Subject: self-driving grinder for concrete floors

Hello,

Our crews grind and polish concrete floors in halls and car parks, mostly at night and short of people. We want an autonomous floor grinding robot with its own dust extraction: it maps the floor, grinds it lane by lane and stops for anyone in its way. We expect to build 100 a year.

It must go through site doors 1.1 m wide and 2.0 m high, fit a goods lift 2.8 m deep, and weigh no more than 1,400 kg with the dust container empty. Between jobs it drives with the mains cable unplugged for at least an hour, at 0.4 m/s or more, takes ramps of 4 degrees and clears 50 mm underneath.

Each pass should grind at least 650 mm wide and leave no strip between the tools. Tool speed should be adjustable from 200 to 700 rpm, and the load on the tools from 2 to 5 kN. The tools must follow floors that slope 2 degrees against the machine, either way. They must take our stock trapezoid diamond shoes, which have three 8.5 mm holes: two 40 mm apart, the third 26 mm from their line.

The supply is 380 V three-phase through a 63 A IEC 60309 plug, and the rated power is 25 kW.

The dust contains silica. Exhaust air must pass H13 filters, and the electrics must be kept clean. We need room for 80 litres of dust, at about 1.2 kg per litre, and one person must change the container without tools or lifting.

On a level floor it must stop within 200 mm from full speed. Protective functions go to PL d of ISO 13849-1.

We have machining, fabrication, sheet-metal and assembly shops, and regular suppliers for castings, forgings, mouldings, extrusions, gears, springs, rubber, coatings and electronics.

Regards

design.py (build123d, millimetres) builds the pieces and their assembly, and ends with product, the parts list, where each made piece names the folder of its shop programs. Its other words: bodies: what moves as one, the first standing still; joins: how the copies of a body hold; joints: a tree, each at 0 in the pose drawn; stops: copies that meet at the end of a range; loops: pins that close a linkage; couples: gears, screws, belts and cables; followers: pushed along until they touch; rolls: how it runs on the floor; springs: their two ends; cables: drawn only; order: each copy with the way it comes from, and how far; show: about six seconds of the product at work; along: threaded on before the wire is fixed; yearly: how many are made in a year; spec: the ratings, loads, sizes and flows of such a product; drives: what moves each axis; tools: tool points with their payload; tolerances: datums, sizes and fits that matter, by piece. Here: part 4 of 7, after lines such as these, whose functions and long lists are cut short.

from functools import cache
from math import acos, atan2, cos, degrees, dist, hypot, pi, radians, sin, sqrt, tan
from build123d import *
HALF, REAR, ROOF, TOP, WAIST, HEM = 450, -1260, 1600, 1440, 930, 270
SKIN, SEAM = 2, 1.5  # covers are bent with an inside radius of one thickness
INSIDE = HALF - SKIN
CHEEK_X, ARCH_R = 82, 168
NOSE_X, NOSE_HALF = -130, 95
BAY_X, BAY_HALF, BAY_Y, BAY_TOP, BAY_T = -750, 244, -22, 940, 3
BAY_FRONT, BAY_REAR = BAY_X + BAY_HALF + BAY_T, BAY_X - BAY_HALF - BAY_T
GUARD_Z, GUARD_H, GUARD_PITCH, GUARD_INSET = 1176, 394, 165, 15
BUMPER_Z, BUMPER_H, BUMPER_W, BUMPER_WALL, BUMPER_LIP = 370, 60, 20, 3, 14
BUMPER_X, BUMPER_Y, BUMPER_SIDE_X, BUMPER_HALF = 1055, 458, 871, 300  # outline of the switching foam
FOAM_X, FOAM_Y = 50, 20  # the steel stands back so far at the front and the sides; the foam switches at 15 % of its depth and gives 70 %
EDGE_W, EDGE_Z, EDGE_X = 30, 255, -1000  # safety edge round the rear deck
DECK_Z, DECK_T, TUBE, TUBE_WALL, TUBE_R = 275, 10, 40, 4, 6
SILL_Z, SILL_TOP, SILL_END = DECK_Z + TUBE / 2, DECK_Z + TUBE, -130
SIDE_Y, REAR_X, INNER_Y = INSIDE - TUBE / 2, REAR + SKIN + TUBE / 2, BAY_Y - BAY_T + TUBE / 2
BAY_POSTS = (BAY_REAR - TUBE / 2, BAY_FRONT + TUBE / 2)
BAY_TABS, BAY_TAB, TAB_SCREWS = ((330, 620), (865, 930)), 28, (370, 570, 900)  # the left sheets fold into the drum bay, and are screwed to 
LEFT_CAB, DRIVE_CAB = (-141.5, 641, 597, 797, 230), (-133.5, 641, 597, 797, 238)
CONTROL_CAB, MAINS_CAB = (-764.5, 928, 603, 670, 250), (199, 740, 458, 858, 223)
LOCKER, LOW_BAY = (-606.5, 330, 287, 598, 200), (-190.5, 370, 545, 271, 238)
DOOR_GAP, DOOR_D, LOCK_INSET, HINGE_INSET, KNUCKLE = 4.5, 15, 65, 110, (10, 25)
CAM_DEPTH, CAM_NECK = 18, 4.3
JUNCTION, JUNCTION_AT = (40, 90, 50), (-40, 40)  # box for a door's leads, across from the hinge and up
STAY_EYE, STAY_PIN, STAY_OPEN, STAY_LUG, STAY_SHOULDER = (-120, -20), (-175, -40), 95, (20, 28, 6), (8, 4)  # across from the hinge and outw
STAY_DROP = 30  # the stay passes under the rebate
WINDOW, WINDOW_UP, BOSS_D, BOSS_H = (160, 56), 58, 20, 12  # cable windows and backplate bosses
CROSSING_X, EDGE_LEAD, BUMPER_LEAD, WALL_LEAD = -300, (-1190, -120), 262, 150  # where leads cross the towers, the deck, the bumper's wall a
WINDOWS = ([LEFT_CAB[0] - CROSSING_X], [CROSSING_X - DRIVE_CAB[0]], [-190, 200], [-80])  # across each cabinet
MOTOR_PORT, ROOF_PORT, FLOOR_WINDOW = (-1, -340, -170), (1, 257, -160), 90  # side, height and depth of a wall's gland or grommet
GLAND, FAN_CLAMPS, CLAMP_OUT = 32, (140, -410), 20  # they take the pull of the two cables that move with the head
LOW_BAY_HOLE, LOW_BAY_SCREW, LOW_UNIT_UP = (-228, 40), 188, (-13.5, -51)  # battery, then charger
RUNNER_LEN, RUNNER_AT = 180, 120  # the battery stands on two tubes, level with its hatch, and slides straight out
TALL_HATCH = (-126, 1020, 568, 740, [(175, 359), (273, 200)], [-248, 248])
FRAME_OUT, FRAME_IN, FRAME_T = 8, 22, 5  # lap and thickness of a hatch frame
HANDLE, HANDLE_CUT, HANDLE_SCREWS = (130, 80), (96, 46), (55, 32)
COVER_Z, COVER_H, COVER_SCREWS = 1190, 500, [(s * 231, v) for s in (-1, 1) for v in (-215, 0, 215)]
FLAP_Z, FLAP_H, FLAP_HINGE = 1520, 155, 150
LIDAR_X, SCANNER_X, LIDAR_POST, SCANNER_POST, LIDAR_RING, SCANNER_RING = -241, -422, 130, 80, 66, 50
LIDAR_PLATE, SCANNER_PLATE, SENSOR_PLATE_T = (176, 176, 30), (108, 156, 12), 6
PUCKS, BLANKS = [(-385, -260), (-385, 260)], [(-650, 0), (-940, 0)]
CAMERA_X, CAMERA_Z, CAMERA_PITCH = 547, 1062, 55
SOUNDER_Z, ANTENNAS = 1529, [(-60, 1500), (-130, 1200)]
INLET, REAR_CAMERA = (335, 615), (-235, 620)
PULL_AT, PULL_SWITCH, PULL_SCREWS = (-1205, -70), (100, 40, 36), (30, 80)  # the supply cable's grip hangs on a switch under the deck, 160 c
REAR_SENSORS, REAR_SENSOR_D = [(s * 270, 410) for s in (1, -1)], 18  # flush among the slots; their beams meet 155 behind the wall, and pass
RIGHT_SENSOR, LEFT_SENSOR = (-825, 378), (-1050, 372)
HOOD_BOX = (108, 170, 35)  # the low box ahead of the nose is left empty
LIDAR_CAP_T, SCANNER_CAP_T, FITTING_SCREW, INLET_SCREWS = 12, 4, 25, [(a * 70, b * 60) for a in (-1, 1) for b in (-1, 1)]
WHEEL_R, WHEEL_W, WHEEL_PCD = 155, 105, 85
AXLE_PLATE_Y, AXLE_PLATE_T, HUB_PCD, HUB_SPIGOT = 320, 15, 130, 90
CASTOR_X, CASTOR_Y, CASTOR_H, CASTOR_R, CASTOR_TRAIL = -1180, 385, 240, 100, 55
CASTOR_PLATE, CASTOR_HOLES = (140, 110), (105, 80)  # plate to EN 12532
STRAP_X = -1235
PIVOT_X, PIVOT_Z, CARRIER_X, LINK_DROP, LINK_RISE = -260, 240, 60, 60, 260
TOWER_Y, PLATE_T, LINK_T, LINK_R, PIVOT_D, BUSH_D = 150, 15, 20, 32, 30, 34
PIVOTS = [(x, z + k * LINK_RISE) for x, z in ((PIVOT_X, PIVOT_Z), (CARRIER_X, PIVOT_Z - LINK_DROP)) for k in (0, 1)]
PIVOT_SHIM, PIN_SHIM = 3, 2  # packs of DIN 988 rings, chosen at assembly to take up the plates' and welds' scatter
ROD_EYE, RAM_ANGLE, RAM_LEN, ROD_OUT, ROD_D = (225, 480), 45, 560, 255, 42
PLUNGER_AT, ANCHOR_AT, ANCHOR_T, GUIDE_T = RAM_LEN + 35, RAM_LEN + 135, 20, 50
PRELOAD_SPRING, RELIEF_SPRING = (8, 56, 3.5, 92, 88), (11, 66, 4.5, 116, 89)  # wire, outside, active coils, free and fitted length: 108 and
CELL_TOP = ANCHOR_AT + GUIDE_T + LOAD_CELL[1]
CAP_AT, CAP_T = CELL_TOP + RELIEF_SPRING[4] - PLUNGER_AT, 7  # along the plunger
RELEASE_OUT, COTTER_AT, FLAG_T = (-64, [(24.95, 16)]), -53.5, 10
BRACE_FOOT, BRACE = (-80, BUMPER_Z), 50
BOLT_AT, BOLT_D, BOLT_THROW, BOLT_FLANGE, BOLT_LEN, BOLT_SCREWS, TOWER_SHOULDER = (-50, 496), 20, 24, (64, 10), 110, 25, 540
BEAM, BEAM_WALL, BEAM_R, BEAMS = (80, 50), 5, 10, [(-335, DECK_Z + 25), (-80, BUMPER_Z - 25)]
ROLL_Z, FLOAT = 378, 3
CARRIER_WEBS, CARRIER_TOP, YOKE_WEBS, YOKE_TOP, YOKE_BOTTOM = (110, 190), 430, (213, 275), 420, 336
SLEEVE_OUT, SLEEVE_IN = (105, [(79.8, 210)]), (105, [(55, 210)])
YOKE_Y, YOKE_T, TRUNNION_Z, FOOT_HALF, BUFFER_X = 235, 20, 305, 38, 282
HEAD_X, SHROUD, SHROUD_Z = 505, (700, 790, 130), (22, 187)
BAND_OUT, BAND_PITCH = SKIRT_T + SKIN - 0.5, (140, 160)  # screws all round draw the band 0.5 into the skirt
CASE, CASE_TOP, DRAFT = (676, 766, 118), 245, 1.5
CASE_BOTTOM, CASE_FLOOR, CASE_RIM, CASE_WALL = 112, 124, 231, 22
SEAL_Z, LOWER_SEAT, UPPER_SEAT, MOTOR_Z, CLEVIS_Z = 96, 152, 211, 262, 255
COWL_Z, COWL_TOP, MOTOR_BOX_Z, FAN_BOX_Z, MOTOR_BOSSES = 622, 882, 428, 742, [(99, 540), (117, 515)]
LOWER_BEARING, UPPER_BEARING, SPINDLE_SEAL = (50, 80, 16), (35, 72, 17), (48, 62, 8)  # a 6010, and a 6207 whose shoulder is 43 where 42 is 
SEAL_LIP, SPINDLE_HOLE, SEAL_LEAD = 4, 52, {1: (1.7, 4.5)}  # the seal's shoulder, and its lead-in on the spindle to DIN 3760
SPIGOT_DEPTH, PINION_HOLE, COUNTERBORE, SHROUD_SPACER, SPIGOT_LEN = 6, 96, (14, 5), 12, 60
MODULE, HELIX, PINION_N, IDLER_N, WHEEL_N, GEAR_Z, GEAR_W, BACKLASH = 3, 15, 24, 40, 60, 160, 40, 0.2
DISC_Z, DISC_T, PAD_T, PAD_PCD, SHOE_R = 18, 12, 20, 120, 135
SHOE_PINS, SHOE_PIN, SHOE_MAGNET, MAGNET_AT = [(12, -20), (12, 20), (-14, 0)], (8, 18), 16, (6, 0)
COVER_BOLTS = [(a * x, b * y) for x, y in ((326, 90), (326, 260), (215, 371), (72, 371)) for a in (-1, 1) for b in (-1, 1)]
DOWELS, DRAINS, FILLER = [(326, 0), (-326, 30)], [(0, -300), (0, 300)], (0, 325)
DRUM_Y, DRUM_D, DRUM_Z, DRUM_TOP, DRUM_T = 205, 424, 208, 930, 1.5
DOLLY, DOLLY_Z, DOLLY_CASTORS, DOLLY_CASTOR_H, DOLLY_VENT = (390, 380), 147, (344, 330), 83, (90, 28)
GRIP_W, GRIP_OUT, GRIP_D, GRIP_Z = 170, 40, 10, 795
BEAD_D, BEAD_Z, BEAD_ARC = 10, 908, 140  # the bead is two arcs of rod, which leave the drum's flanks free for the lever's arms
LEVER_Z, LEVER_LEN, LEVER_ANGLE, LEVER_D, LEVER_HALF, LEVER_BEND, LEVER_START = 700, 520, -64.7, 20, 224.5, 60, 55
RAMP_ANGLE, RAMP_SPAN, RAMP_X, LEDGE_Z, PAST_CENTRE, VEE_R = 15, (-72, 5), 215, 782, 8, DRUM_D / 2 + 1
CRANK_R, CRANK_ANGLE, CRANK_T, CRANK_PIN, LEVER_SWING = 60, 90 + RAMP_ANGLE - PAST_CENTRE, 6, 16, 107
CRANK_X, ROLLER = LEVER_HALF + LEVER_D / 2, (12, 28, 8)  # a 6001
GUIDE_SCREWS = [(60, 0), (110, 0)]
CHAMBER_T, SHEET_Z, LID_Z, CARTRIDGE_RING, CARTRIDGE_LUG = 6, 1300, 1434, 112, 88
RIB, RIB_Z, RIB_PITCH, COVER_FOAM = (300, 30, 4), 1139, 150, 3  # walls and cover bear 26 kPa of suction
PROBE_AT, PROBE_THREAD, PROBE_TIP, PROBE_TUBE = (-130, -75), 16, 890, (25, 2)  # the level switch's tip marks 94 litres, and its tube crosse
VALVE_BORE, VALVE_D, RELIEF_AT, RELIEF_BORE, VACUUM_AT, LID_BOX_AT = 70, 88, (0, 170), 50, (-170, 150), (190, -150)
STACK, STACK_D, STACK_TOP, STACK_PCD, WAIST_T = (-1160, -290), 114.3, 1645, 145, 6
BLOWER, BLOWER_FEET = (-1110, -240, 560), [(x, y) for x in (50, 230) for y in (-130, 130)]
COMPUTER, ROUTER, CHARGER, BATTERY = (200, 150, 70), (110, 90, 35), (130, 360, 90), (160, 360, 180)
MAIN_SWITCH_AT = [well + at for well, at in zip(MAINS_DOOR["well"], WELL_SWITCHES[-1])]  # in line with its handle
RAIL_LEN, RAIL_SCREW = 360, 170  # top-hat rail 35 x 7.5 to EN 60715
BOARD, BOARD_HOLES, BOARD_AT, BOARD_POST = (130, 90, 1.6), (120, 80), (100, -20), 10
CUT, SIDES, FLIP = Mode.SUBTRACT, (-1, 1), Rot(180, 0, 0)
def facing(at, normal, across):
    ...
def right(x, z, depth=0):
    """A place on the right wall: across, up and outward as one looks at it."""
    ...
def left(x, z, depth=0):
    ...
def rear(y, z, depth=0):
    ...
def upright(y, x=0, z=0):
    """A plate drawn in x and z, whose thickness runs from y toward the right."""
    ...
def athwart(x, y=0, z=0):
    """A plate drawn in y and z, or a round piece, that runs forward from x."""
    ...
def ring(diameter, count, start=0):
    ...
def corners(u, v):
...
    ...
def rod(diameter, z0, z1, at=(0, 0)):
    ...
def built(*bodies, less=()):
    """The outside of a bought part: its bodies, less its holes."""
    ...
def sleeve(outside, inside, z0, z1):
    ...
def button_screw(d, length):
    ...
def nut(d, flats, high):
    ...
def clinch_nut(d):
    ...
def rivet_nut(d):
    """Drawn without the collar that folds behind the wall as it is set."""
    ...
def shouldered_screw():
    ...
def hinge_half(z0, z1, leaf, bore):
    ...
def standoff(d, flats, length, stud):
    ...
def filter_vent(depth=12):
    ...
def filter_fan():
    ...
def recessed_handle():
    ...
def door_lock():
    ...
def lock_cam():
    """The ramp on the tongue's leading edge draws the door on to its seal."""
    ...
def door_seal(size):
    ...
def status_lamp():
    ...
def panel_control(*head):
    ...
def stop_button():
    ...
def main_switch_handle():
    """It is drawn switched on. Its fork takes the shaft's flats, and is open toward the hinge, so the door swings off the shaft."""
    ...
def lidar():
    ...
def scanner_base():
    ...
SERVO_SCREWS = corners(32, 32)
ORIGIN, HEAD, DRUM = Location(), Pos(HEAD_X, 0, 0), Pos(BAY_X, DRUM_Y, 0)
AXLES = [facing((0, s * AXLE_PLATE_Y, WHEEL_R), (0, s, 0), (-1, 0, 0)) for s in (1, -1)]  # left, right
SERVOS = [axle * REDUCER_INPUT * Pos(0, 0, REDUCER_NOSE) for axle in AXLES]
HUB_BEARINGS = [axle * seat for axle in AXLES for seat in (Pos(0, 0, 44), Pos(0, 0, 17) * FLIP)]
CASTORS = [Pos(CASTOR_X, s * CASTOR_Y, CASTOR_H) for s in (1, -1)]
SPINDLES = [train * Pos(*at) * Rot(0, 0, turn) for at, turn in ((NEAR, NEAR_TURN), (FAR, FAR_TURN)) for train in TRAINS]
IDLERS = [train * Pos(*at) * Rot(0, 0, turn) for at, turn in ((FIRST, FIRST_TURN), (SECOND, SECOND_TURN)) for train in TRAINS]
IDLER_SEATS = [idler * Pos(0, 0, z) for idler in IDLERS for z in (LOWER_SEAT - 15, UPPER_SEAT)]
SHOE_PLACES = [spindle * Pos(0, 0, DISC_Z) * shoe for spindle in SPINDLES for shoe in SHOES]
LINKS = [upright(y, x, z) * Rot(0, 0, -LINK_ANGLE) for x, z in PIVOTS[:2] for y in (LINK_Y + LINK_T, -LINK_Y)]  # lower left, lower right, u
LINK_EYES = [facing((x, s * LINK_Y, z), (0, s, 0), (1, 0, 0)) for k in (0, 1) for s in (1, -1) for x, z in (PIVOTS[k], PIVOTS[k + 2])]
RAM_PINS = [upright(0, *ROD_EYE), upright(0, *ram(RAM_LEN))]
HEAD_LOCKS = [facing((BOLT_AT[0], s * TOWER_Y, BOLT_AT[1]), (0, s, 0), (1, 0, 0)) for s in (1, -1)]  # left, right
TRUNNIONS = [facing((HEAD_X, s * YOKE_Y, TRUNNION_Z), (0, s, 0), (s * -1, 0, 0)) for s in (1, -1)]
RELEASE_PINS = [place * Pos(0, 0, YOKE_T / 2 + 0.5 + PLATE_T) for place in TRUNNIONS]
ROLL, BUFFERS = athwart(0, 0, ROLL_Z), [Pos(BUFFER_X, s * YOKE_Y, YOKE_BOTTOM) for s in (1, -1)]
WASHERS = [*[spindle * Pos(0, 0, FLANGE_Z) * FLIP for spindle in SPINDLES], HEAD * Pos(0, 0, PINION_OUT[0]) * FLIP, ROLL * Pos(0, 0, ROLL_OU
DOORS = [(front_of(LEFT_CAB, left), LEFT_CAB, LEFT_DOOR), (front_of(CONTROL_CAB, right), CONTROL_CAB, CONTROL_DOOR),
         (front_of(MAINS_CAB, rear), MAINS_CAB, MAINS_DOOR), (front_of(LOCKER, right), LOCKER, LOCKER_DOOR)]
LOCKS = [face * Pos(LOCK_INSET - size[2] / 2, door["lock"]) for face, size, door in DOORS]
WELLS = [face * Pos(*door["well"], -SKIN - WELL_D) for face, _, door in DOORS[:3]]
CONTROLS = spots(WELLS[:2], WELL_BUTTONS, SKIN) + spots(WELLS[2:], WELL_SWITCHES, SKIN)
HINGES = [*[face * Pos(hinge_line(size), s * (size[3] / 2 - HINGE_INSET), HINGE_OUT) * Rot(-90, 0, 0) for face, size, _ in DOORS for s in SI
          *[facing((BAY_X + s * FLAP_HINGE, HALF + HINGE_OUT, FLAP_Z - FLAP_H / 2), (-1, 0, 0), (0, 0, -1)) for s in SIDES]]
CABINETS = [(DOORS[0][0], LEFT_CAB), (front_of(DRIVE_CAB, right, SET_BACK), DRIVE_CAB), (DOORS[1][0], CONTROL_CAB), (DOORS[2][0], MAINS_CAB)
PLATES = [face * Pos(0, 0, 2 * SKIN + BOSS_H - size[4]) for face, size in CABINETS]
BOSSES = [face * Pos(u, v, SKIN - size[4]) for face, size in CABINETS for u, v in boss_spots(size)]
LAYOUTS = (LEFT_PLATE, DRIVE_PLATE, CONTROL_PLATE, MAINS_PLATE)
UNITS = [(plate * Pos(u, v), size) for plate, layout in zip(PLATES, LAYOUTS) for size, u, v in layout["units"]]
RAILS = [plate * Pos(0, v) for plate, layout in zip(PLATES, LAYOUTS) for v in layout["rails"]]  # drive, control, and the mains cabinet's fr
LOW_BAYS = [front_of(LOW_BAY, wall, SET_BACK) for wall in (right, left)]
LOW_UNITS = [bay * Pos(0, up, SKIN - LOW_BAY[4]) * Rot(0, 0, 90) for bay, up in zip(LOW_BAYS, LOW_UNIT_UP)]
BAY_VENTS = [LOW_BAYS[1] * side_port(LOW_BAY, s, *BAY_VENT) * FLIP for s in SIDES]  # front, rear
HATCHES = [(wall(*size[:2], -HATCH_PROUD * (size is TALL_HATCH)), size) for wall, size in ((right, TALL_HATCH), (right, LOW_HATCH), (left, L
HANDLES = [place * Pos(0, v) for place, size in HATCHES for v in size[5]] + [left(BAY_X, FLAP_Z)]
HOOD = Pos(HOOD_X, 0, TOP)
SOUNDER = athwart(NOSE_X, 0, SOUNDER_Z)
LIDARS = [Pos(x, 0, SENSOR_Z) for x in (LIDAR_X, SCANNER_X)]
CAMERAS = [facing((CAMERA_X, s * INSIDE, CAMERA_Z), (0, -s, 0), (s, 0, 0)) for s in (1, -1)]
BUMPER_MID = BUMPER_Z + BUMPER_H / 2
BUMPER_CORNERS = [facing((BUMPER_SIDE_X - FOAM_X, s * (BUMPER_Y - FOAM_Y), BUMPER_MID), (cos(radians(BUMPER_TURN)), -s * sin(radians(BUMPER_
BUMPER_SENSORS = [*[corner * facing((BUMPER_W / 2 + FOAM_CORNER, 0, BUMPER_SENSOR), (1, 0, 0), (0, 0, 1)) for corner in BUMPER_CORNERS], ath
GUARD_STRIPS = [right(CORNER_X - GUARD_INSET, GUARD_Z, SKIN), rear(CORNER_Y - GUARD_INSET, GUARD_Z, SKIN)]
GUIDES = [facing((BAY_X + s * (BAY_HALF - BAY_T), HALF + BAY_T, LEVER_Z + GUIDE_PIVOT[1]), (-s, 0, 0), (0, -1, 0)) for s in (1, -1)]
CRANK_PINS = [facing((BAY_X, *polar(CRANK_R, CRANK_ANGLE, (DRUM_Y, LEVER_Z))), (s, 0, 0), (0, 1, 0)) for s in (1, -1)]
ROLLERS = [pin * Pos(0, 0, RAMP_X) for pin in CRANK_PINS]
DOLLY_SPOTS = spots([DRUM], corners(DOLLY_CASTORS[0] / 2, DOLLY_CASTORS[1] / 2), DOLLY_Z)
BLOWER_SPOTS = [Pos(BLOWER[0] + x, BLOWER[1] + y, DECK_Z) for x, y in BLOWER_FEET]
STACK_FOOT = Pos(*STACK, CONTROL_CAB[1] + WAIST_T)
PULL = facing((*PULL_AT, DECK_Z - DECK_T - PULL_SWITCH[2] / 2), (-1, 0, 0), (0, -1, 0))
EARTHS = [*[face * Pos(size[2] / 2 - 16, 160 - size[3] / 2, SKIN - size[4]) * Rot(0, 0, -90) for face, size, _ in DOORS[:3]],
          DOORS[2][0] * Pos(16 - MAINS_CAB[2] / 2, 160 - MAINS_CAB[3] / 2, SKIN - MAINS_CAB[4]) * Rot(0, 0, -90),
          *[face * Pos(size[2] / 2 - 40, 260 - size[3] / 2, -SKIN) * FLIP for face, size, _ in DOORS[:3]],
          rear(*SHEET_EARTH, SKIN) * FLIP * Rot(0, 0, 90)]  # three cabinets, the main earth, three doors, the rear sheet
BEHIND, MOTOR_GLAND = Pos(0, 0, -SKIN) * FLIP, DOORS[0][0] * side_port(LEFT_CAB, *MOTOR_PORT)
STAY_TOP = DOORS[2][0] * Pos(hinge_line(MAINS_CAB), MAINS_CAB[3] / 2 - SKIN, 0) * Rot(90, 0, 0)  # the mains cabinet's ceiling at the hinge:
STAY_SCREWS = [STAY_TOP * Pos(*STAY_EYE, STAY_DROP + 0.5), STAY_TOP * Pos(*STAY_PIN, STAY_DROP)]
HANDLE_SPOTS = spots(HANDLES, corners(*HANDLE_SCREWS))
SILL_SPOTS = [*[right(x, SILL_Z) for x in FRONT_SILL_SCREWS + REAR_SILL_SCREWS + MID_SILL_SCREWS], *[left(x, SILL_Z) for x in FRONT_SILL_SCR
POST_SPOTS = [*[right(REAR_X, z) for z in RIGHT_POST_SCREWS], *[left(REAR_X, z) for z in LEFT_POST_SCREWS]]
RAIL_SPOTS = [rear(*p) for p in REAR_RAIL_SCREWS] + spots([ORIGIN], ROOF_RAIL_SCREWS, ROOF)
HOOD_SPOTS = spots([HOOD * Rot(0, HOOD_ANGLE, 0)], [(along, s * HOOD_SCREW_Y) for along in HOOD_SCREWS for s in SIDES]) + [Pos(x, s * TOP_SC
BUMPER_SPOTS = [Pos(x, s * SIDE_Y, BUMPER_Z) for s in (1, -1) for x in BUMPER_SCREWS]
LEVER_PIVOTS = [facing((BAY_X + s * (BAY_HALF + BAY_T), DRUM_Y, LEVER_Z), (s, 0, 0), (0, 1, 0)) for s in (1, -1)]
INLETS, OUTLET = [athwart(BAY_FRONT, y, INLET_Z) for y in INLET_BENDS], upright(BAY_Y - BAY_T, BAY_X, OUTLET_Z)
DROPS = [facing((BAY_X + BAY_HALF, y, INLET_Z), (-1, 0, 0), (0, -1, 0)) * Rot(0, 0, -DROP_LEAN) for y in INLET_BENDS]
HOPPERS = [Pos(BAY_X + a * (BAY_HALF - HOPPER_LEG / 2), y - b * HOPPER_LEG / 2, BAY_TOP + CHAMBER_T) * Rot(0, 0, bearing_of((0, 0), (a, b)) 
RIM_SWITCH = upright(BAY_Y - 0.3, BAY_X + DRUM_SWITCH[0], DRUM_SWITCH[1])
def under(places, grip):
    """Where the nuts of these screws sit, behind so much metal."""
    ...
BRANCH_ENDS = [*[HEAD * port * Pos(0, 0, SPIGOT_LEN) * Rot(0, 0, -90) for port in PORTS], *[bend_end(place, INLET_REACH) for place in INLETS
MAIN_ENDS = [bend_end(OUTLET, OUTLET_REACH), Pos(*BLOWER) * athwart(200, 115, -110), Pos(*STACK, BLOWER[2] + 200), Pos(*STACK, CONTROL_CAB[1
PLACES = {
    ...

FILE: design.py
    "Axle plate": [upright(y, 0, WHEEL_R) for y in (AXLE_PLATE_Y, AXLE_PLATE_T - AXLE_PLATE_Y)],
    "Tower": [upright(y) for y in (TOWER_Y + PLATE_T, -TOWER_Y)],
    "Lift beam": [upright(0, *at) for at in BEAMS],
    "Anchor plate": [on_ram(ANCHOR_AT)],
    "Plunger guide": [on_ram(ANCHOR_AT)],
    "Brace": [Pos(BRACE_FOOT[0], 0, BRACE_FOOT[1]) * Rot(0, 90 - BRACE_ANGLE, 0)],
    "Right sill": [facing((0, -SIDE_Y, SILL_Z), (1, 0, 0), (0, -1, 0))],
    "Left front sill": [facing((0, SIDE_Y, SILL_Z), (1, 0, 0), (0, 1, 0))],
    "Left rear sill": [facing((0, SIDE_Y, SILL_Z), (1, 0, 0), (0, 1, 0))],
    "End sill": [facing((REAR_X, 0, SILL_Z), (0, 1, 0), (-1, 0, 0))],
    "Cross sill": [upright(0, x, SILL_Z) for x in BAY_POSTS],
    "Bay post": [Pos(x, y) * Rot(0, 0, turn) for x, turn in zip(BAY_POSTS, (0, 180)) for y in (SIDE_Y, INNER_Y)],
    "Right post": [Pos(REAR_X, -SIDE_Y) * Rot(0, 0, -90)],
    "Left post": [Pos(REAR_X, SIDE_Y) * Rot(0, 0, 90)],
    "Middle post": [Pos(REAR_X, MAINS_CAB[0] - MAINS_CAB[2] / 2 - TUBE / 2)],
    "Side waist rail": [athwart(0, -SIDE_Y, CONTROL_CAB[1] - TUBE / 2)],
    "Rear waist rail": [facing((REAR_X, 0, CONTROL_CAB[1] - TUBE / 2), (0, 1, 0), (-1, 0, 0))],
    "Cabinet rail": [facing((REAR_X, 0, MAINS_CAB[1] - TUBE / 2), (0, 1, 0), (-1, 0, 0))],
    "Roof rail": [facing((x, RAIL_MID, ROOF - SKIN - TUBE / 2), (0, 1, 0), (0, 0, 1)) for x in BAY_POSTS],
    "Front rail": [facing((0, s * SIDE_Y, BUMPER_Z - TUBE / 2), (1, 0, 0), (0, 0, 1)) for s in (1, -1)],
    "Rail packer": [Pos(x, s * SIDE_Y, SILL_TOP) for s in (1, -1) for x in (-400, -170)],
    "Waist plate": [Pos(*STACK, CONTROL_CAB[1])],
    "Corner wall": [rear(0, 0)],
    "Guard strip": GUARD_STRIPS,
    "Sill rivet nut": spots(SILL_SPOTS, [(0, 0)], -SKIN),
    "Post rivet nut": spots(POST_SPOTS, [(0, 0)], -SKIN),
    "Rail rivet nut": spots(RAIL_SPOTS, [(0, 0)], -SKIN),
    "Bumper rivet nut": BUMPER_SPOTS,
    # Cabinets and doors
    "Inverter cabinet": [CABINETS[0][0]],
    "Drive cabinet": [CABINETS[1][0]],
    "Control cabinet": [CABINETS[2][0]],
    "Mains cabinet": [CABINETS[3][0]],
    "Locker": [DOORS[3][0]],
    "Battery bay": LOW_BAYS[:1],
    "Charger bay": LOW_BAYS[1:],
    "Battery runner": [LOW_BAYS[0] * Pos(s * RUNNER_AT, SKIN + TUBE / 2 - LOW_BAY[3] / 2, 10 - LOW_BAY[4]) for s in SIDES],
    "Plate boss": BOSSES,
    "Stay boss": [STAY_TOP * Pos(*STAY_PIN, STAY_DROP) * FLIP],
    "Door stop": [face * Pos(SKIN + 5.25 - size[2] / 2, door["lock"], -DOOR_D) for face, size, door in DOORS[3:]],
    "Front rebate": [DOORS[0][0] * Pos(0, 0, -DOOR_D), front_of(DRIVE_CAB, right, SKIN + FRAME_T)],
    "Control rebate": [DOORS[1][0] * Pos(0, 0, -DOOR_D)],
    "Mains rebate": [DOORS[2][0] * Pos(0, 0, -DOOR_D)],
    "Inverter door": [DOORS[0][0]],
    "Control door": [DOORS[1][0]],
    "Mains door": [DOORS[2][0]],
    "Locker door": [DOORS[3][0]],
    "Inverter door seal": [DOORS[0][0]],
    "Control door seal": [DOORS[1][0]],
    "Mains door seal": [DOORS[2][0]],
    "Button well": WELLS[:2],
    "Switch well": WELLS[2:],
    "Hinge socket": HINGES,
    "Hinge eye": HINGES,
    "Hinge pin": HINGES,
    "Door lock": LOCKS,
    "Lock cam": [lock * Pos(0, 0, -CAM_DEPTH) for lock in LOCKS],
    "Cam screw": [lock * Pos(0, 0, CAM_NECK) for lock in LOCKS],
    "Stay lug": [STAY_TOP * Pos(STAY_EYE[0], -SKIN - STAY_LUG[1] / 2, STAY_DROP + 0.5)],
    "Door stay": [STAY_TOP * Pos(*STAY_EYE, STAY_DROP + 1) * Rot(0, 0, bearing_of(STAY_EYE, STAY_PIN))],
    "Stay screw": STAY_SCREWS,
    "Junction box": [face * Pos(hinge_line(size) + JUNCTION_AT[0], JUNCTION_AT[1], -SKIN) for face, size, _ in DOORS[:3]] + [DRUM * Pos(*LID_BOX_AT, LID_Z + CHAMBER_T) * FLIP],
    "Status lamp": [face * Pos(*door["lamp"]) for face, _, door in DOORS[:3]],
    "Filter vent": [face * Pos(*p) for face, _, door in DOORS[:3] for p in door["vents"]] + BAY_VENTS[1:],
    "Filter fan": [face * Pos(*p) for face, _, door in DOORS[:3] for p in door["fans"]] + BAY_VENTS[:1],
    "Emergency stop button": [CONTROLS[0], CONTROLS[2]],
    "Reset button": [CONTROLS[1], CONTROLS[3]],
    "Start button": CONTROLS[4:6],
    "Selector switch": CONTROLS[6:8],
    "Main switch handle": CONTROLS[8:],
    "Button nut": [control * BEHIND for control in CONTROLS],
    # Covers
    "Right cheek": [right(0, 0)],
    "Left cheek": [left(0, 0)],
    "Right rear sheet": [right(0, 0)],
    "Left rear sheet": [left(0, 0)],
    "Rear sheet": [rear(0, 0)],
    "Stack guard": [right(0, GUARD_Z)],
    "Hood": [HOOD],
    "Hood box": [Pos(NOSE_X + 1 + HOOD_BOX[0] / 2, 0, TOP + HOOD_BOX[2])],
    "Roof": [Pos(0, 0, ROOF)],
    "Nose": [SOUNDER],
    "Nose strip": NOSE_STRIPS,
    "Tall hatch": [place for place, _ in HATCHES[:1]],
    "Tall hatch frame": [right(*TALL_HATCH[:2], SKIN)],
    "Hatch gasket": [right(*TALL_HATCH[:2], SKIN)],
    "Low hatch": [place for place, _ in HATCHES[1:3]],
    "Low hatch frame": [place * Pos(0, 0, -SKIN) for place, _ in HATCHES[1:3]],
    "Blower hatch": [place for place, _ in HATCHES[3:4]],
    "Blower hatch frame": [place * Pos(0, 0, -SKIN) for place, _ in HATCHES[3:4]],
    "Side hatch": [place for place, _ in HATCHES[4:5]],
    "Side hatch frame": [place * Pos(0, 0, -SKIN) for place, _ in HATCHES[4:5]],
    "Rear hatch": [place for place, _ in HATCHES[5:]],
    "Rear hatch frame": [place * Pos(0, 0, -SKIN) for place, _ in HATCHES[5:]],
    "Filter cover": [left(BAY_X, COVER_Z)],
    "Top flap": [left(BAY_X, FLAP_Z)],
    "Flap magnet": [left(BAY_X + s * (BAY_HALF - 8), FLAP_Z + 45, SKIN) for s in (1, -1)],
    "Recessed handle": HANDLES,
    "Handle screw": spots(HANDLES, corners(*HANDLE_SCREWS), 3),
    "Handle nut": under(HANDLE_SPOTS, SKIN),
    "Hatch screw": [place * Pos(*p) for place, size in HATCHES for p in hatch_screws(size)],
    "Sill screw": SILL_SPOTS,
    "Post screw": POST_SPOTS,
    "Tab screw": [facing((BAY_X + s * (BAY_HALF - SKIN), SIDE_Y, z), (-s, 0, 0), (0, 1, 0)) for s in SIDES for z in TAB_SCREWS],
    "Rear screw": RAIL_SPOTS[:4],
    "Roof rail screw": RAIL_SPOTS[4:],
    "Guard screw": spots(GUARD_STRIPS, [(0, k * GUARD_PITCH) for k in (-1, 0, 1)], SKIN),
    "Hood screw": HOOD_SPOTS,
    "Roof screw": spots([ORIGIN], ROOF_SCREWS, ROOF),
    "Nose screw": [Pos(p.X, p.Y, ROOF) for p in NOSE_SPOTS],
    "Hood nut": under(HOOD_SPOTS, 2 * SKIN),
    "Roof nut": under(spots([ORIGIN], ROOF_SCREWS, ROOF), 2 * SKIN),
    "Filter cover screw": spots([left(BAY_X, COVER_Z)], COVER_SCREWS),
    # Sensors, lamps and inlet
    "Lidar": LIDARS[:1],
    "Scanner base": LIDARS[1:],
    "Scanner window": LIDARS[1:],
    "Lidar post": spots([ORIGIN], LIDAR_POSTS, SENSOR_Z),
    "Lidar cap": [Pos(LIDAR_X, 0, SENSOR_Z + LIDAR_POST)],
    "Lidar cap screw": spots([ORIGIN], LIDAR_POSTS, SENSOR_Z + LIDAR_POST + LIDAR_CAP_T),
    "Scanner post": spots([ORIGIN], SCANNER_POSTS, SENSOR_Z),
    "Scanner cap": [Pos(SCANNER_X, 0, SENSOR_Z + SCANNER_POST)],
    "Scanner cap screw": spots([ORIGIN], SCANNER_POSTS, SENSOR_Z + SCANNER_POST + SCANNER_CAP_T),
    "Lidar plate": [Pos(LIDAR_X, 0, ROOF)],
    "Scanner plate": [Pos(SCANNER_X, 0, ROOF)],
    "Sensor plate screw": spots([ORIGIN], SENSOR_SCREWS, SENSOR_Z),
    "Sensor plate nut": under(spots([ORIGIN], SENSOR_SCREWS, ROOF), SKIN),
    "Sensor screw": under(spots(LIDARS, [(0, s * FITTING_SCREW) for s in SIDES]), SENSOR_PLATE_T + SKIN),
    "Puck antenna": spots([ORIGIN], PUCKS, ROOF),
    "Rod antenna": [rear(*p) for p in ANTENNAS],
    "Antenna nut": [place * BEHIND for place in spots([ORIGIN], PUCKS, ROOF) + [rear(*p) for p in ANTENNAS]],
    "Roof plug": spots([ORIGIN], BLANKS, ROOF),
    "Sounder": [SOUNDER],
    "Left camera": CAMERAS[:1],
    "Right camera": CAMERAS[1:],
    "Camera screw": [place * BEHIND for place in spots(CAMERAS, [(0, s * CAMERA_PITCH / 2) for s in SIDES])],
    "Rear camera": [rear(*REAR_CAMERA)],
    "Rear camera lens": [rear(*REAR_CAMERA)],
    "Mains inlet": [rear(*INLET)],
    "Inlet ring": [rear(*INLET)],
    "Inlet grommet": [rear(*INLET, SKIN)],
    "Fitting screw": [place * BEHIND for place in spots([SOUNDER, rear(*REAR_CAMERA)], [(0, s * FITTING_SCREW) for s in SIDES]) + spots([rear(*INLET)], INLET_SCREWS)],
    "Ultrasonic sensor": [*BUMPER_SENSORS, right(*RIGHT_SENSOR), left(*LEFT_SENSOR)],
    "Rear sensor": [rear(*p) for p in REAR_SENSORS],
    "Rear sensor nut": [rear(*p) * BEHIND for p in REAR_SENSORS],
    "Rear safety edge": [Pos(0, 0, EDGE_Z)],
    "Static strap": [Pos(STRAP_X, 0, DECK_Z - DECK_T)],
    "Strap screw": [Pos(STRAP_X + 60, 0, DECK_Z - DECK_T - 3) * FLIP],
    "Cable eye": [PULL],
    "Pull switch": [PULL],
    "Pull switch screw": [Pos(PULL_AT[0] + x, PULL_AT[1], DECK_Z - DECK_T - 10) * FLIP for x in PULL_SCREWS],
    # Bumper
    "Bumper side": [facing((0, s * SIDE_Y, BUMPER_MID), (1, 0, 0), (0, s, 0)) for s in (1, -1)],
    "Bumper sleeve": BUMPER_SPOTS,
    "Bumper grommet": [facing((BUMPER_LEAD, s * (SIDE_Y - BUMPER_W / 2), BUMPER_MID), (0, s, 0), (1, 0, 0)) for s in (1, -1)],
    "Bumper corner": BUMPER_CORNERS,
    "Bumper front": [facing((BUMPER_X - FOAM_X - BUMPER_W / 2, 0, BUMPER_MID), (0, 1, 0), (1, 0, 0))],
    "Tube plug": [athwart(CHEEK_X + 6, s * SIDE_Y, BUMPER_MID) for s in (1, -1)],
    "Safety bumper": [ORIGIN],
    "Front safety edge": [ORIGIN],
    "Bumper screw": spots(BUMPER_SPOTS, [(0, 0)], BUMPER_H),
    # Travel
    "Wheel hub": AXLES,
    "Stub axle": AXLES,
    "Hub bearing cup": HUB_BEARINGS,
    "Hub bearing cone": HUB_BEARINGS,
    "Hub seal": [axle * Pos(0, 0, 74) * FLIP for axle in AXLES],
    "Axle lock nut": [axle * Pos(0, 0, -10) for axle in AXLES],
    "Axle key": AXLES,
    "Wheel reducer": AXLES,
    "Wheel reducer output": AXLES,
    "Wheel reducer input": AXLES,
    "Wheel servo": [SERVOS[0], SERVOS[1] * Rot(0, 0, 180)],
    "Wheel servo rotor": SERVOS,
    "Servo screw": spots(SERVOS, SERVO_SCREWS, 8),
    "Hub screw": spots(AXLES, ring(HUB_PCD, 4, 45), 12),
    "Drive tyre": AXLES,
    "Wheel centre": AXLES,
    "Wheel bolt": spots(AXLES, ring(WHEEL_PCD, 6), 105),
    "Castor plate": CASTORS,
    "Castor fork": CASTORS,
    "Castor wheel": [castor * upright(0, -CASTOR_TRAIL, CASTOR_R - CASTOR_H) for castor in CASTORS],
    "Castor bolt": [place * FLIP for place in spots(CASTORS, corners(CASTOR_HOLES[0] / 2, CASTOR_HOLES[1] / 2), -6)],
    # Lift
    "Link": LINKS,
    "Link bush": LINK_EYES,
    "Pivot shaft": [upright(0, *p) for p in PIVOTS],
    "Pivot shim": [place * Pos(0, 0, LINK_T + 0.2) for place in LINK_EYES],
    "Pivot circlip": [place * Pos(0, 0, LINK_T + PIVOT_SHIM + 0.25) for place in LINK_EYES],
    "Carrier side": [upright(y) for y in (TOWER_Y + PLATE_T, -TOWER_Y)],
    "Carrier web": [athwart(x, 0, ROLL_Z) for x in CARRIER_WEBS],
    "Carrier top": [Pos((sum(CARRIER_WEBS) + PLATE_T) / 2, 0, CARRIER_TOP + 14)],
    "Rod lug": [upright(y, *ROD_EYE) for y in (21 + PLATE_T, -21)],
    "Roll sleeve": [ROLL],
    "Roll bush": [ROLL * Pos(0, 0, SLEEVE_OUT[0]), ROLL * Pos(0, 0, SLEEVE_OUT[1][0][1]) * FLIP],
    "Yoke arm": [upright(s * YOKE_Y + YOKE_T / 2, HEAD_X, TRUNNION_Z) for s in (1, -1)],
    "Yoke web": [athwart(x, 0, ROLL_Z) for x in YOKE_WEBS],
    "Roll shaft": [ROLL],
    "Trunnion bush": TRUNNIONS,
    "Buffer post": BUFFERS,
    "Pitch buffer": BUFFERS,
    "Release pin": RELEASE_PINS,
    "Pin flag": RELEASE_PINS,
    "Spring cotter": [pin * Pos(0, 0, COTTER_AT) * FLIP for pin in RELEASE_PINS],
    "Lift cylinder": [on_ram(0)],
    "Lift rod": [on_ram(0)],
    "Cylinder pin": RAM_PINS,
    "Pin shim": [pin * turn * Pos(0, 0, 36.2) for pin in RAM_PINS for turn in (ORIGIN, FLIP)],
    "Pin circlip": [pin * turn * Pos(0, 0, PIN_SHIM + 36.25) for pin in RAM_PINS for turn in (ORIGIN, FLIP)],
    "Plunger": [on_ram(PLUNGER_AT)],
    "Plunger eye": [on_ram(RAM_LEN) * Rot(-90, 0, 0) * Pos(0, 0, -10)],
    "Preload spring": [on_ram(ANCHOR_AT - PRELOAD_SPRING[4])],
    "Plunger bush": [on_ram(ANCHOR_AT)],
    "Load cell": [on_ram(ANCHOR_AT + GUIDE_T)],
    "Relief spring": [on_ram(CELL_TOP)],
    "Spring cap": [on_ram(PLUNGER_AT + CAP_AT)],
    "Plunger nut": [on_ram(PLUNGER_AT + CAP_AT + CAP_T)],
    "Head lock": HEAD_LOCKS,
    "Lock bolt": HEAD_LOCKS,
    "Lock screw": under(spots(HEAD_LOCKS, corners(BOLT_SCREWS, BOLT_SCREWS)), BOLT_FLANGE[1]),
    # Grinding head
    "Gear case": [HEAD],
    "Gear cover": [HEAD],
    "Case screw": spots([HEAD], COVER_BOLTS, CASE_TOP - COUNTERBORE[1]),
    "Case dowel": spots([HEAD], DOWELS, CASE_RIM - 14),
    "Oil plug": [HEAD * Pos(*p, SEAL_Z) * FLIP for p in DRAINS],
    "Breather plug": [HEAD * Pos(*FILLER, CASE_TOP)],
    "Grinding motor": [HEAD],
    "Motor cowl": [HEAD],
    "Motor rotor": [HEAD],
    "Motor bolt": spots([HEAD], MOTOR_HOLES, MOTOR_Z + 18),
    "Pinion": [HEAD],
    "First idler": IDLERS[:2],
    "Second idler": IDLERS[2:],
    "Near gear": SPINDLES[:2],
    "Far gear": SPINDLES[2:],
    "Spindle": SPINDLES,
    "Idler bearing inner": IDLER_SEATS,
    "Idler bearing outer": IDLER_SEATS,
    "Lower bearing inner": [spindle * Pos(0, 0, LOWER_SEAT - LOWER_BEARING[2]) for spindle in SPINDLES],
    "Lower bearing outer": [spindle * Pos(0, 0, LOWER_SEAT - LOWER_BEARING[2]) for spindle in SPINDLES],
    "Upper bearing inner": [spindle * Pos(0, 0, UPPER_SEAT) for spindle in SPINDLES],
    "Upper bearing outer": [spindle * Pos(0, 0, UPPER_SEAT) for spindle in SPINDLES],
    "Spindle seal": [spindle * Pos(0, 0, SEAL_Z + SEAL_LIP) for spindle in SPINDLES],
    "Spindle lock nut": [spindle * Pos(0, 0, GEAR_Z + GEAR_W) for spindle in SPINDLES],
    "Flange key": SPINDLES,
    "Gear key": SPINDLES,
    "Disc flange": SPINDLES,
    "End washer": WASHERS,
    "End screw, thread lock": [washer * Pos(0, 0, 8) for washer in WASHERS],
    "Coupling disc": [spindle * Pos(0, 0, DISC_Z + DISC_T) for spindle in SPINDLES],
    "Flange bolt": spots(SPINDLES, ring(PAD_PCD, 3), 62),
    "Tool disc": [spindle * Pos(0, 0, DISC_Z) for spindle in SPINDLES],
    "Disc bolt": [place * FLIP for place in spots(SPINDLES, ring(PAD_PCD, 3, 60), DISC_Z)],
    "Diamond shoe": SHOE_PLACES,
    "Shoe pin": spots(SHOE_PLACES, SHOE_PINS, DISC_T - SHOE_PIN[1]),
    "Shoe magnet": spots(SHOE_PLACES, [MAGNET_AT]),
    "Clevis base": [Pos(HEAD_X, s * YOKE_Y, CLEVIS_Z) for s in (1, -1)],
    "Clevis ear": [place * Pos(0, 0, z) for place in TRUNNIONS for z in (YOKE_T / 2 + 0.5, -YOKE_T / 2 - 0.5 - PLATE_T)],
    "Clevis screw": spots([HEAD], CLEVIS_HOLES, CLEVIS_Z + 20),
    "Shroud": [HEAD],
    "Shroud port": [HEAD * port for port in PORTS],
    "Shroud seal": [HEAD],
    "Shroud spacer": [HEAD * place for place in SHROUD_SCREWS],
    "Shroud screw": [HEAD * place for place in SHROUD_SCREWS],
    "Skirt": [HEAD],
    "Skirt band": [HEAD],
    "Band screw": [HEAD * place for place in BAND_SCREWS],
    "Band nut": under([HEAD * place for place in BAND_SCREWS], BAND_OUT + SKIN),
    # Dust system
    "Bay front wall": [athwart(BAY_X + BAY_HALF)],
    "Bay rear wall": [athwart(BAY_REAR)],
    "Bay back wall": [upright(BAY_Y, BAY_X)],
    "Chamber floor": [DRUM * Pos(0, 0, BAY_TOP)],
    "Filter plate": [DRUM * Pos(0, 0, SHEET_Z)],
    "Chamber lid": [DRUM * Pos(0, 0, LID_Z)],
    "Cover frame": [left(BAY_X, COVER_Z, 2 * SKIN)],
    "Cover rivet nut": spots([left(BAY_X, COVER_Z, 2 * SKIN)], COVER_SCREWS),
    "Cover gasket": [left(BAY_X, COVER_Z, 2 * SKIN - COVER_FOAM)],

    "Chamber rib": [*[upright(DRUM_Y, BAY_X + s * (BAY_HALF - RIB[1] / 2), RIB_Z) for s in (1, -1)], athwart(BAY_X + RIB[2] / 2, BAY_Y + RIB[1] / 2, RIB_Z), *[athwart(BAY_X + (s * RIB_PITCH + RIB[2]) / 2, INSIDE - RIB[1] / 2, RIB_Z) for s in SIDES]],
    "Hopper plate": HOPPERS,
    "Probe tube": [DRUM * Pos(*PROBE_AT, SHEET_Z + CHAMBER_T)],
    "Drop pipe": DROPS,
    "Inlet bend": INLETS,
    "Outlet bend": [OUTLET],
    "Branch hose clamp": BRANCH_ENDS,
    "Main hose clamp": MAIN_ENDS,
    "Filter cartridge": [DRUM * Pos(*p, SHEET_Z) * Rot(0, 0, turn - 90) for turn, p in zip(CARTRIDGE_TURNS, CARTRIDGES)],
    "Cartridge screw": [place * FLIP for place in spots([DRUM], CARTRIDGE_SCREWS, SHEET_Z - 6)],
    "Pulse valve": spots([DRUM], CARTRIDGES, LID_Z + CHAMBER_T),
    "Relief valve": spots([DRUM], [RELIEF_AT], LID_Z + CHAMBER_T),
    "Vacuum switch": spots([DRUM], [VACUUM_AT], LID_Z + CHAMBER_T),
    "Level switch": spots([DRUM], [PROBE_AT], LID_Z + CHAMBER_T),
    "Drum switch": [RIM_SWITCH],
    "Switch nut": [RIM_SWITCH * Pos(0, 0, BAY_T - 0.3)],
    "Valve screw": spots([DRUM], LID_SCREWS, LID_Z + CHAMBER_T + 8),
    "Blower": [Pos(*BLOWER)],
    "Blower mount": BLOWER_SPOTS,
    "Mount bolt": [spot * Pos(0, 0, -DECK_T) * FLIP for spot in BLOWER_SPOTS],
    "Exhaust spigot": [Pos(*STACK, CONTROL_CAB[1] - SPIGOT_LEN)],
    "Exhaust stack": [STACK_FOOT],
    "Stack flange": [STACK_FOOT],
    "Stack screw": spots([STACK_FOOT], ring(STACK_PCD, 4, 45), 5),
    "Drum gasket": [DRUM * Pos(0, 0, DRUM_TOP)],
    "Drum shell": [DRUM * Pos(0, 0, DRUM_Z)],
    "Drum bottom": [DRUM * Pos(0, 0, DRUM_Z)],
    "Drum rim": [DRUM * Pos(0, 0, DRUM_TOP)],
    "Drum ledge": [DRUM * Pos(0, 0, LEDGE_Z), DRUM * Pos(0, 0, LEDGE_Z + 4) * Rot(0, 180, 0)],
    "Drum ramp": [athwart(BAY_X + x, DRUM_Y, LEDGE_Z) for x in (RAMP_X, -RAMP_X - ROLLER[2])],
    "Drum bead": [DRUM * Pos(0, 0, BEAD_Z) * Rot(0, 0, s * 90 - BEAD_ARC / 2) for s in (1, -1)],
    "Drum grip": [DRUM * Pos(0, 0, GRIP_Z)],
    "Dolly grip": [DRUM * Pos(0, DOLLY[1] / 2, DOLLY_Z + 28)],
    "Drum locator": spots([DRUM], LOCATORS, BAY_TOP),
    "Dolly": [DRUM * Pos(0, 0, DOLLY_Z)],
    "Dolly castor": DOLLY_SPOTS,
    "Dolly wheel": DOLLY_SPOTS,
    "Dolly nut": [spot * Pos(0, 0, SKIN) for spot in DOLLY_SPOTS],
    "Drum guide": GUIDES,
    "Guide screw": spots(GUIDES, GUIDE_SCREWS),
    "Guide nut": under(spots(GUIDES, GUIDE_SCREWS), 2 * BAY_T),
    "Lever hoop": [DRUM * Pos(0, 0, LEVER_Z) * Rot(LEVER_ANGLE, 0, 0)],
    "Lever crank": [athwart(BAY_X + x, DRUM_Y, LEVER_Z) for x in (CRANK_X, -CRANK_X - CRANK_T)],
    "Crank pin": CRANK_PINS,
    "Roller inner": ROLLERS,
    "Roller outer": ROLLERS,
    "Lever pivot": LEVER_PIVOTS,
    "Crank nut": under(LEVER_PIVOTS, BAY_HALF + BAY_T - CRANK_X),
    # Electrics
    "Inverter backplate": [PLATES[0]],
    "Drive backplate": [PLATES[1]],
    "Control backplate": [PLATES[2]],
    "Mains backplate": [PLATES[3]],
    "Backplate screw": [place * Pos(0, 0, BOSS_H + SKIN) for place in BOSSES],
    "Inverter": [place for place, _ in UNITS[:1]],
    "Cooler seal": [UNITS[0][0] * Pos(0, 0, -SKIN - BOSS_H)],
    "Line filter": [place for place, _ in UNITS[1:2]],
    "Servo driver": [place for place, _ in UNITS[2:5]],
    "Navigation computer": [place for place, _ in UNITS[5:6]],
    "Router": [place for place, _ in UNITS[6:]],
    "Backplate nut": under([plate * Pos(*p) for plate, layout in zip(PLATES, LAYOUTS) for p in plate_screws(layout)], SKIN),
    "Unit screw, thread lock": [place * Pos(*p, 3) for place, size in UNITS for p in unit_screws(size)],
    "Battery": LOW_UNITS[:1],
    "Charger": LOW_UNITS[1:],
    "Bay screw": spots(LOW_UNITS, unit_screws(BATTERY), 3),
    "Bay nut": under(spots(LOW_UNITS, unit_screws(BATTERY)), SKIN),
    "DIN rail": RAILS,
    "Rail screw": spots(RAILS, [(s * RAIL_SCREW, 0) for s in SIDES], 1),
    "Main switch": [RAILS[4] * Pos(MAIN_SWITCH_AT[0], 0)],
    "Main breaker": [RAILS[3] * Pos(-115, 0)],
    "Branch breaker": [RAILS[2] * Pos(-26, 0)],
    "Phase monitor": [RAILS[3] * Pos(-50, 0)],
    "Blower starter": [RAILS[3] * Pos(-12, 0)],
    "Fan starter": [RAILS[3] * Pos(38, 0)],
    "Control supply": [RAILS[3] * Pos(100, 0)],
    "Main contactor": spots(RAILS[2:3], [(30, 0), (100, 0)]),
    "Terminal block": [RAILS[0] * Pos(10, 0), RAILS[2] * Pos(-100, 0)],
    "Signal terminals": [RAILS[1] * Pos(-100, 0)],
    "Battery breaker": [RAILS[0] * Pos(-60, 0)],
    "Charger breaker": [RAILS[0] * Pos(-150, 0)],
    "Travel contactor": [RAILS[0] * Pos(82, 0)],
    "Driver fuses": [RAILS[0] * Pos(145, 0)],
    "Safety relay": [RAILS[1]],
    "Speed monitor": [RAILS[1] * Pos(-33, 0)],
    "Remote module": [RAILS[1] * Pos(46, 0)],
    "DC converter": [RAILS[1] * Pos(90, 0)],
    "Power relay": [RAILS[1] * Pos(135, 0)],
    "Fuse module": [RAILS[1] * Pos(162, 0)],
    "Interface board": [PLATES[2] * Pos(*BOARD_AT, BOARD_POST)],
    "Board standoff": spots(PLATES[2:3], BOARD_SPOTS, -SKIN),
    "Board screw": spots(PLATES[2:3], BOARD_SPOTS, BOARD_POST + BOARD[2]),
    "Window grommet": [face * window_of(size, u) for (face, size), windows in zip(CABINETS, WINDOWS) for u in windows],
    "Round grommet": [*[bay * Pos(way * LOW_BAY_HOLE[0], LOW_BAY_HOLE[1], -LOW_BAY[4]) for bay, way in zip(LOW_BAYS, (1, -1))], DOORS[1][0] * side_port(CONTROL_CAB, *ROOF_PORT)],
    "Bay plug": [bay * Pos(way * (PIVOT_X - LOW_BAY[0]), 0, -LOW_BAY[4]) for bay, way in zip(LOW_BAYS, (1, -1))],
    "Wall grommet": [upright(BAY_Y, BAY_X + WALL_LEAD, FLAP_Z)],
    "Motor gland": [MOTOR_GLAND],
    "Gland nut": [MOTOR_GLAND * Pos(0, 0, SKIN)],
    "Cable clamp": [facing((x, HALF - LEFT_CAB[4], FAN_BOX_Z), (0, -1, 0), (0, 0, 1)) for x in FAN_CLAMPS],
    "Earth stud": EARTHS,
    "Earth lug": [stud * Pos(0, 0, 1) for stud in EARTHS],
    "Earth washer": EARTHS,
    "Earth nut": [stud * Pos(0, 0, 2.7) for stud in EARTHS],
}


def placed(piece, places):
    return [place * piece for place in places]


if __name__ == "__main__":
    assembly = Compound(children=[
        *placed(make_deck(), PLACES["Deck"]),  # Deck
        *placed(make_castor_pad(), PLACES["Castor pad"]),  # Castor pad
        *placed(make_axle_plate(), PLACES["Axle plate"]),  # Axle plate
        *placed(make_tower(), PLACES["Tower"]),  # Tower
        *placed(make_lift_beam(), PLACES["Lift beam"]),  # Lift beam
        *placed(make_anchor_plate(), PLACES["Anchor plate"]),  # Anchor plate
        *placed(make_plunger_guide(), PLACES["Plunger guide"]),  # Plunger guide
        *placed(make_brace(), PLACES["Brace"]),  # Brace
        *placed(make_right_sill(), PLACES["Right sill"]),  # Right sill
        *placed(make_left_front_sill(), PLACES["Left front sill"]),  # Left front sill
        *placed(make_left_rear_sill(), PLACES["Left rear sill"]),  # Left rear sill
        *placed(make_end_sill(), PLACES["End sill"]),  # End sill
        *placed(make_cross_sill(), PLACES["Cross sill"]),  # Cross sill
        *placed(make_bay_post(), PLACES["Bay post"]),  # Bay post
        *placed(make_right_post(), PLACES["Right post"]),  # Right post
        *placed(make_left_post(), PLACES["Left post"]),  # Left post
        *placed(make_middle_post(), PLACES["Middle post"]),  # Middle post
        *placed(make_side_waist_rail(), PLACES["Side waist rail"]),  # Side waist rail
        *placed(make_rear_waist_rail(), PLACES["Rear waist rail"]),  # Rear waist rail
        *placed(make_cabinet_rail(), PLACES["Cabinet rail"]),  # Cabinet rail
        *placed(make_roof_rail(), PLACES["Roof rail"]),  # Roof rail
        *placed(make_front_rail(), PLACES["Front rail"]),  # Front rail
        *placed(make_rail_packer(), PLACES["Rail packer"]),  # Rail packer
        *placed(make_waist_plate(), PLACES["Waist plate"]),  # Waist plate
        *placed(make_corner_wall(), PLACES["Corner wall"]),  # Corner wall
        *placed(make_guard_strip(), PLACES["Guard strip"]),  # Guard strip
        *placed(rivet_nut(8), PLACES["Sill rivet nut"]),  # Sill rivet nut
        *placed(rivet_nut(6), PLACES["Post rivet nut"]),  # Post rivet nut
        *placed(rivet_nut(5), PLACES["Rail rivet nut"]),  # Rail rivet nut
        *placed(rivet_nut(8), PLACES["Bumper rivet nut"]),  # Bumper rivet nut
        *placed(make_inverter_cabinet(), PLACES["Inverter cabinet"]),  # Inverter cabinet
        *placed(make_drive_cabinet(), PLACES["Drive cabinet"]),  # Drive cabinet
        *placed(make_control_cabinet(), PLACES["Control cabinet"]),  # Control cabinet
        *placed(make_mains_cabinet(), PLACES["Mains cabinet"]),  # Mains cabinet
        *placed(make_locker(), PLACES["Locker"]),  # Locker
        *placed(make_battery_bay(), PLACES["Battery bay"]),  # Battery bay
        *placed(make_charger_bay(), PLACES["Charger bay"]),  # Charger bay
        *placed(make_battery_runner(), PLACES["Battery runner"]),  # Battery runner
        *placed(make_plate_boss(), PLACES["Plate boss"]),  # Plate boss
        *placed(make_stay_boss(), PLACES["Stay boss"]),  # Stay boss
        *placed(make_door_stop(), PLACES["Door stop"]),  # Door stop
        *placed(make_front_rebate(), PLACES["Front rebate"]),  # Front rebate
        *placed(make_control_rebate(), PLACES["Control rebate"]),  # Control rebate
        *placed(make_mains_rebate(), PLACES["Mains rebate"]),  # Mains rebate
        *placed(make_inverter_door(), PLACES["Inverter door"]),  # Inverter door
        *placed(make_control_door(), PLACES["Control door"]),  # Control door
        *placed(make_mains_door(), PLACES["Mains door"]),  # Mains door
        *placed(make_locker_door(), PLACES["Locker door"]),  # Locker door
        *placed(door_seal(LEFT_CAB), PLACES["Inverter door seal"]),  # Inverter door seal
        *placed(door_seal(CONTROL_CAB), PLACES["Control door seal"]),  # Control door seal
        *placed(door_seal(MAINS_CAB), PLACES["Mains door seal"]),  # Mains door seal
        *placed(make_button_well(), PLACES["Button well"]),  # Button well
        *placed(make_switch_well(), PLACES["Switch well"]),  # Switch well
        *placed(hinge_half(-KNUCKLE[1], 0, DOOR_GAP - 2 * SKIN, 5), PLACES["Hinge socket"]),  # Hinge socket
        *placed(hinge_half(0, KNUCKLE[1], 0, 5.1), PLACES["Hinge eye"]),  # Hinge eye
        *placed(built(rod(5, -21.5, KNUCKLE[1] + 0.5), rod(8, KNUCKLE[1] + 0.5, KNUCKLE[1] + 2.5)), PLACES["Hinge pin"]),  # Hinge pin
        *placed(door_lock(), PLACES["Door lock"]),  # Door lock
        *placed(lock_cam(), PLACES["Lock cam"]),  # Lock cam
        *placed(button_screw(5, 12), PLACES["Cam screw"]),  # Cam screw
        *placed(make_stay_lug(), PLACES["Stay lug"]),  # Stay lug
        *placed(make_door_stay(), PLACES["Door stay"]),  # Door stay
        *placed(shouldered_screw(), PLACES["Stay screw"]),  # Stay screw
        *placed(block(*JUNCTION[:2], -JUNCTION[2], 0, r=3), PLACES["Junction box"]),  # Junction box
        *placed(status_lamp(), PLACES["Status lamp"]),  # Status lamp
        *placed(filter_vent(), PLACES["Filter vent"]),  # Filter vent
        *placed(filter_fan(), PLACES["Filter fan"]),  # Filter fan
        *placed(stop_button(), PLACES["Emergency stop button"]),  # Emergency stop button
        *placed(panel_control(rod(23, 11, 17)), PLACES["Reset button"]),  # Reset button
        *placed(panel_control(rod(23, 11, 17)), PLACES["Start button"]),  # Start button
        *placed(panel_control(block(8, 28, 11, 30, r=3)), PLACES["Selector switch"]),  # Selector switch
        *placed(main_switch_handle(), PLACES["Main switch handle"]),  # Main switch handle
        *placed(sleeve(29, 22, 0, 6), PLACES["Button nut"]),  # Button nut
        *placed(make_right_cheek(), PLACES["Right cheek"]),  # Right cheek
        *placed(make_left_cheek(), PLACES["Left cheek"]),  # Left cheek
        *placed(make_right_rear_sheet(), PLACES["Right rear sheet"]),  # Right rear sheet
        *placed(make_left_rear_sheet(), PLACES["Left rear sheet"]),  # Left rear sheet
        *placed(make_rear_sheet(), PLACES["Rear sheet"]),  # Rear sheet
        *placed(make_stack_guard(), PLACES["Stack guard"]),  # Stack guard
        *placed(make_hood(), PLACES["Hood"]),  # Hood
        *placed(make_hood_box(), PLACES["Hood box"]),  # Hood box
        *placed(make_roof(), PLACES["Roof"]),  # Roof
        *placed(make_nose(), PLACES["Nose"]),  # Nose
        *placed(make_nose_strip(), PLACES["Nose strip"]),  # Nose strip
        *placed(make_tall_hatch(), PLACES["Tall hatch"]),  # Tall hatch
        *placed(make_tall_hatch_frame(), PLACES["Tall hatch frame"]),  # Tall hatch frame
        *placed(make_hatch_gasket(), PLACES["Hatch gasket"]),  # Hatch gasket
        *placed(make_low_hatch(), PLACES["Low hatch"]),  # Low hatch
        *placed(make_low_hatch_frame(), PLACES["Low hatch frame"]),  # Low hatch frame
        *placed(make_blower_hatch(), PLACES["Blower hatch"]),  # Blower hatch
        *placed(make_blower_hatch_frame(), PLACES["Blower hatch frame"]),  # Blower hatch frame
        *placed(make_side_hatch(), PLACES["Side hatch"]),  # Side hatch
        *placed(make_side_hatch_frame(), PLACES["Side hatch frame"]),  # Side hatch frame
        *placed(make_rear_hatch(), PLACES["Rear hatch"]),  # Rear hatch
        *placed(make_rear_hatch_frame(), PLACES["Rear hatch frame"]),  # Rear hatch frame
        *placed(make_filter_cover(), PLACES["Filter cover"]),  # Filter cover
        *placed(make_top_flap(), PLACES["Top flap"]),  # Top flap
        *placed(block(16, 40, -20, 0), PLACES["Flap magnet"]),  # Flap magnet
        *placed(recessed_handle(), PLACES["Recessed handle"]),  # Recessed handle
        *placed(button_screw(4, 8), PLACES["Handle screw"]),  # Handle screw
        *placed(clinch_nut(4), PLACES["Handle nut"]),  # Handle nut
        *placed(button_screw(5, 8), PLACES["Hatch screw"]),  # Hatch screw
        *placed(button_screw(8, 20), PLACES["Sill screw"]),  # Sill screw
        *placed(button_screw(6, 20), PLACES["Post screw"]),  # Post screw
        *placed(button_screw(5, 12), PLACES["Tab screw"]),  # Tab screw
        *placed(button_screw(5, 16), PLACES["Rear screw"]),  # Rear screw
        *placed(button_screw(5, 16), PLACES["Roof rail screw"]),  # Roof rail screw
        *placed(button_screw(5, 8), PLACES["Guard screw"]),  # Guard screw
        *placed(button_screw(5, 8), PLACES["Hood screw"]),  # Hood screw
        *placed(button_screw(5, 8), PLACES["Roof screw"]),  # Roof screw
        *placed(button_screw(5, 8), PLACES["Nose screw"]),  # Nose screw
        *placed(clinch_nut(5), PLACES["Hood nut"]),  # Hood nut
        *placed(clinch_nut(5), PLACES["Roof nut"]),  # Roof nut
        *placed(button_screw(6, 20), PLACES["Filter cover screw"]),  # Filter cover screw
        *placed(lidar(), PLACES["Lidar"]),  # Lidar
        *placed(scanner_base(), PLACES["Scanner base"]),  # Scanner base
        *placed(rod(72, 42, 76), PLACES["Scanner window"]),  # Scanner window
        *placed(standoff(5, 8, LIDAR_POST, 6), PLACES["Lidar post"]),  # Lidar post
        *placed(make_lidar_cap(), PLACES["Lidar cap"]),  # Lidar cap
        *placed(button_screw(5, 20), PLACES["Lidar cap screw"]),  # Lidar cap screw
        *placed(standoff(5, 8, SCANNER_POST, 6), PLACES["Scanner post"]),  # Scanner post
        *placed(make_scanner_cap(), PLACES["Scanner cap"]),  # Scanner cap
        *placed(button_screw(5, 12), PLACES["Scanner cap screw"]),  # Scanner cap screw
        *placed(make_lidar_plate(), PLACES["Lidar plate"]),  # Lidar plate
        *placed(make_scanner_plate(), PLACES["Scanner plate"]),  # Scanner plate
        *placed(button_screw(5, 12), PLACES["Sensor plate screw"]),  # Sensor plate screw
        *placed(clinch_nut(5), PLACES["Sensor plate nut"]),  # Sensor plate nut
        *placed(button_screw(5, 16), PLACES["Sensor screw"]),  # Sensor screw
        *placed(built(Solid.make_cone(37, 33, 11), rod(12, -12, 0)), PLACES["Puck antenna"]),  # Puck antenna
        *placed(built(rod(24, 0, 40), rod(18, 40, 100), rod(12, -12, 0)), PLACES["Rod antenna"]),  # Rod antenna
        *placed(nut(12, 17, 4), PLACES["Antenna nut"]),  # Antenna nut
        *placed(built(rod(68, 0, 2), sleeve(59.8, 56, -7, 0), sleeve(61, 56, -3.5, -SKIN - 0.05)), PLACES["Roof plug"]),  # Roof plug
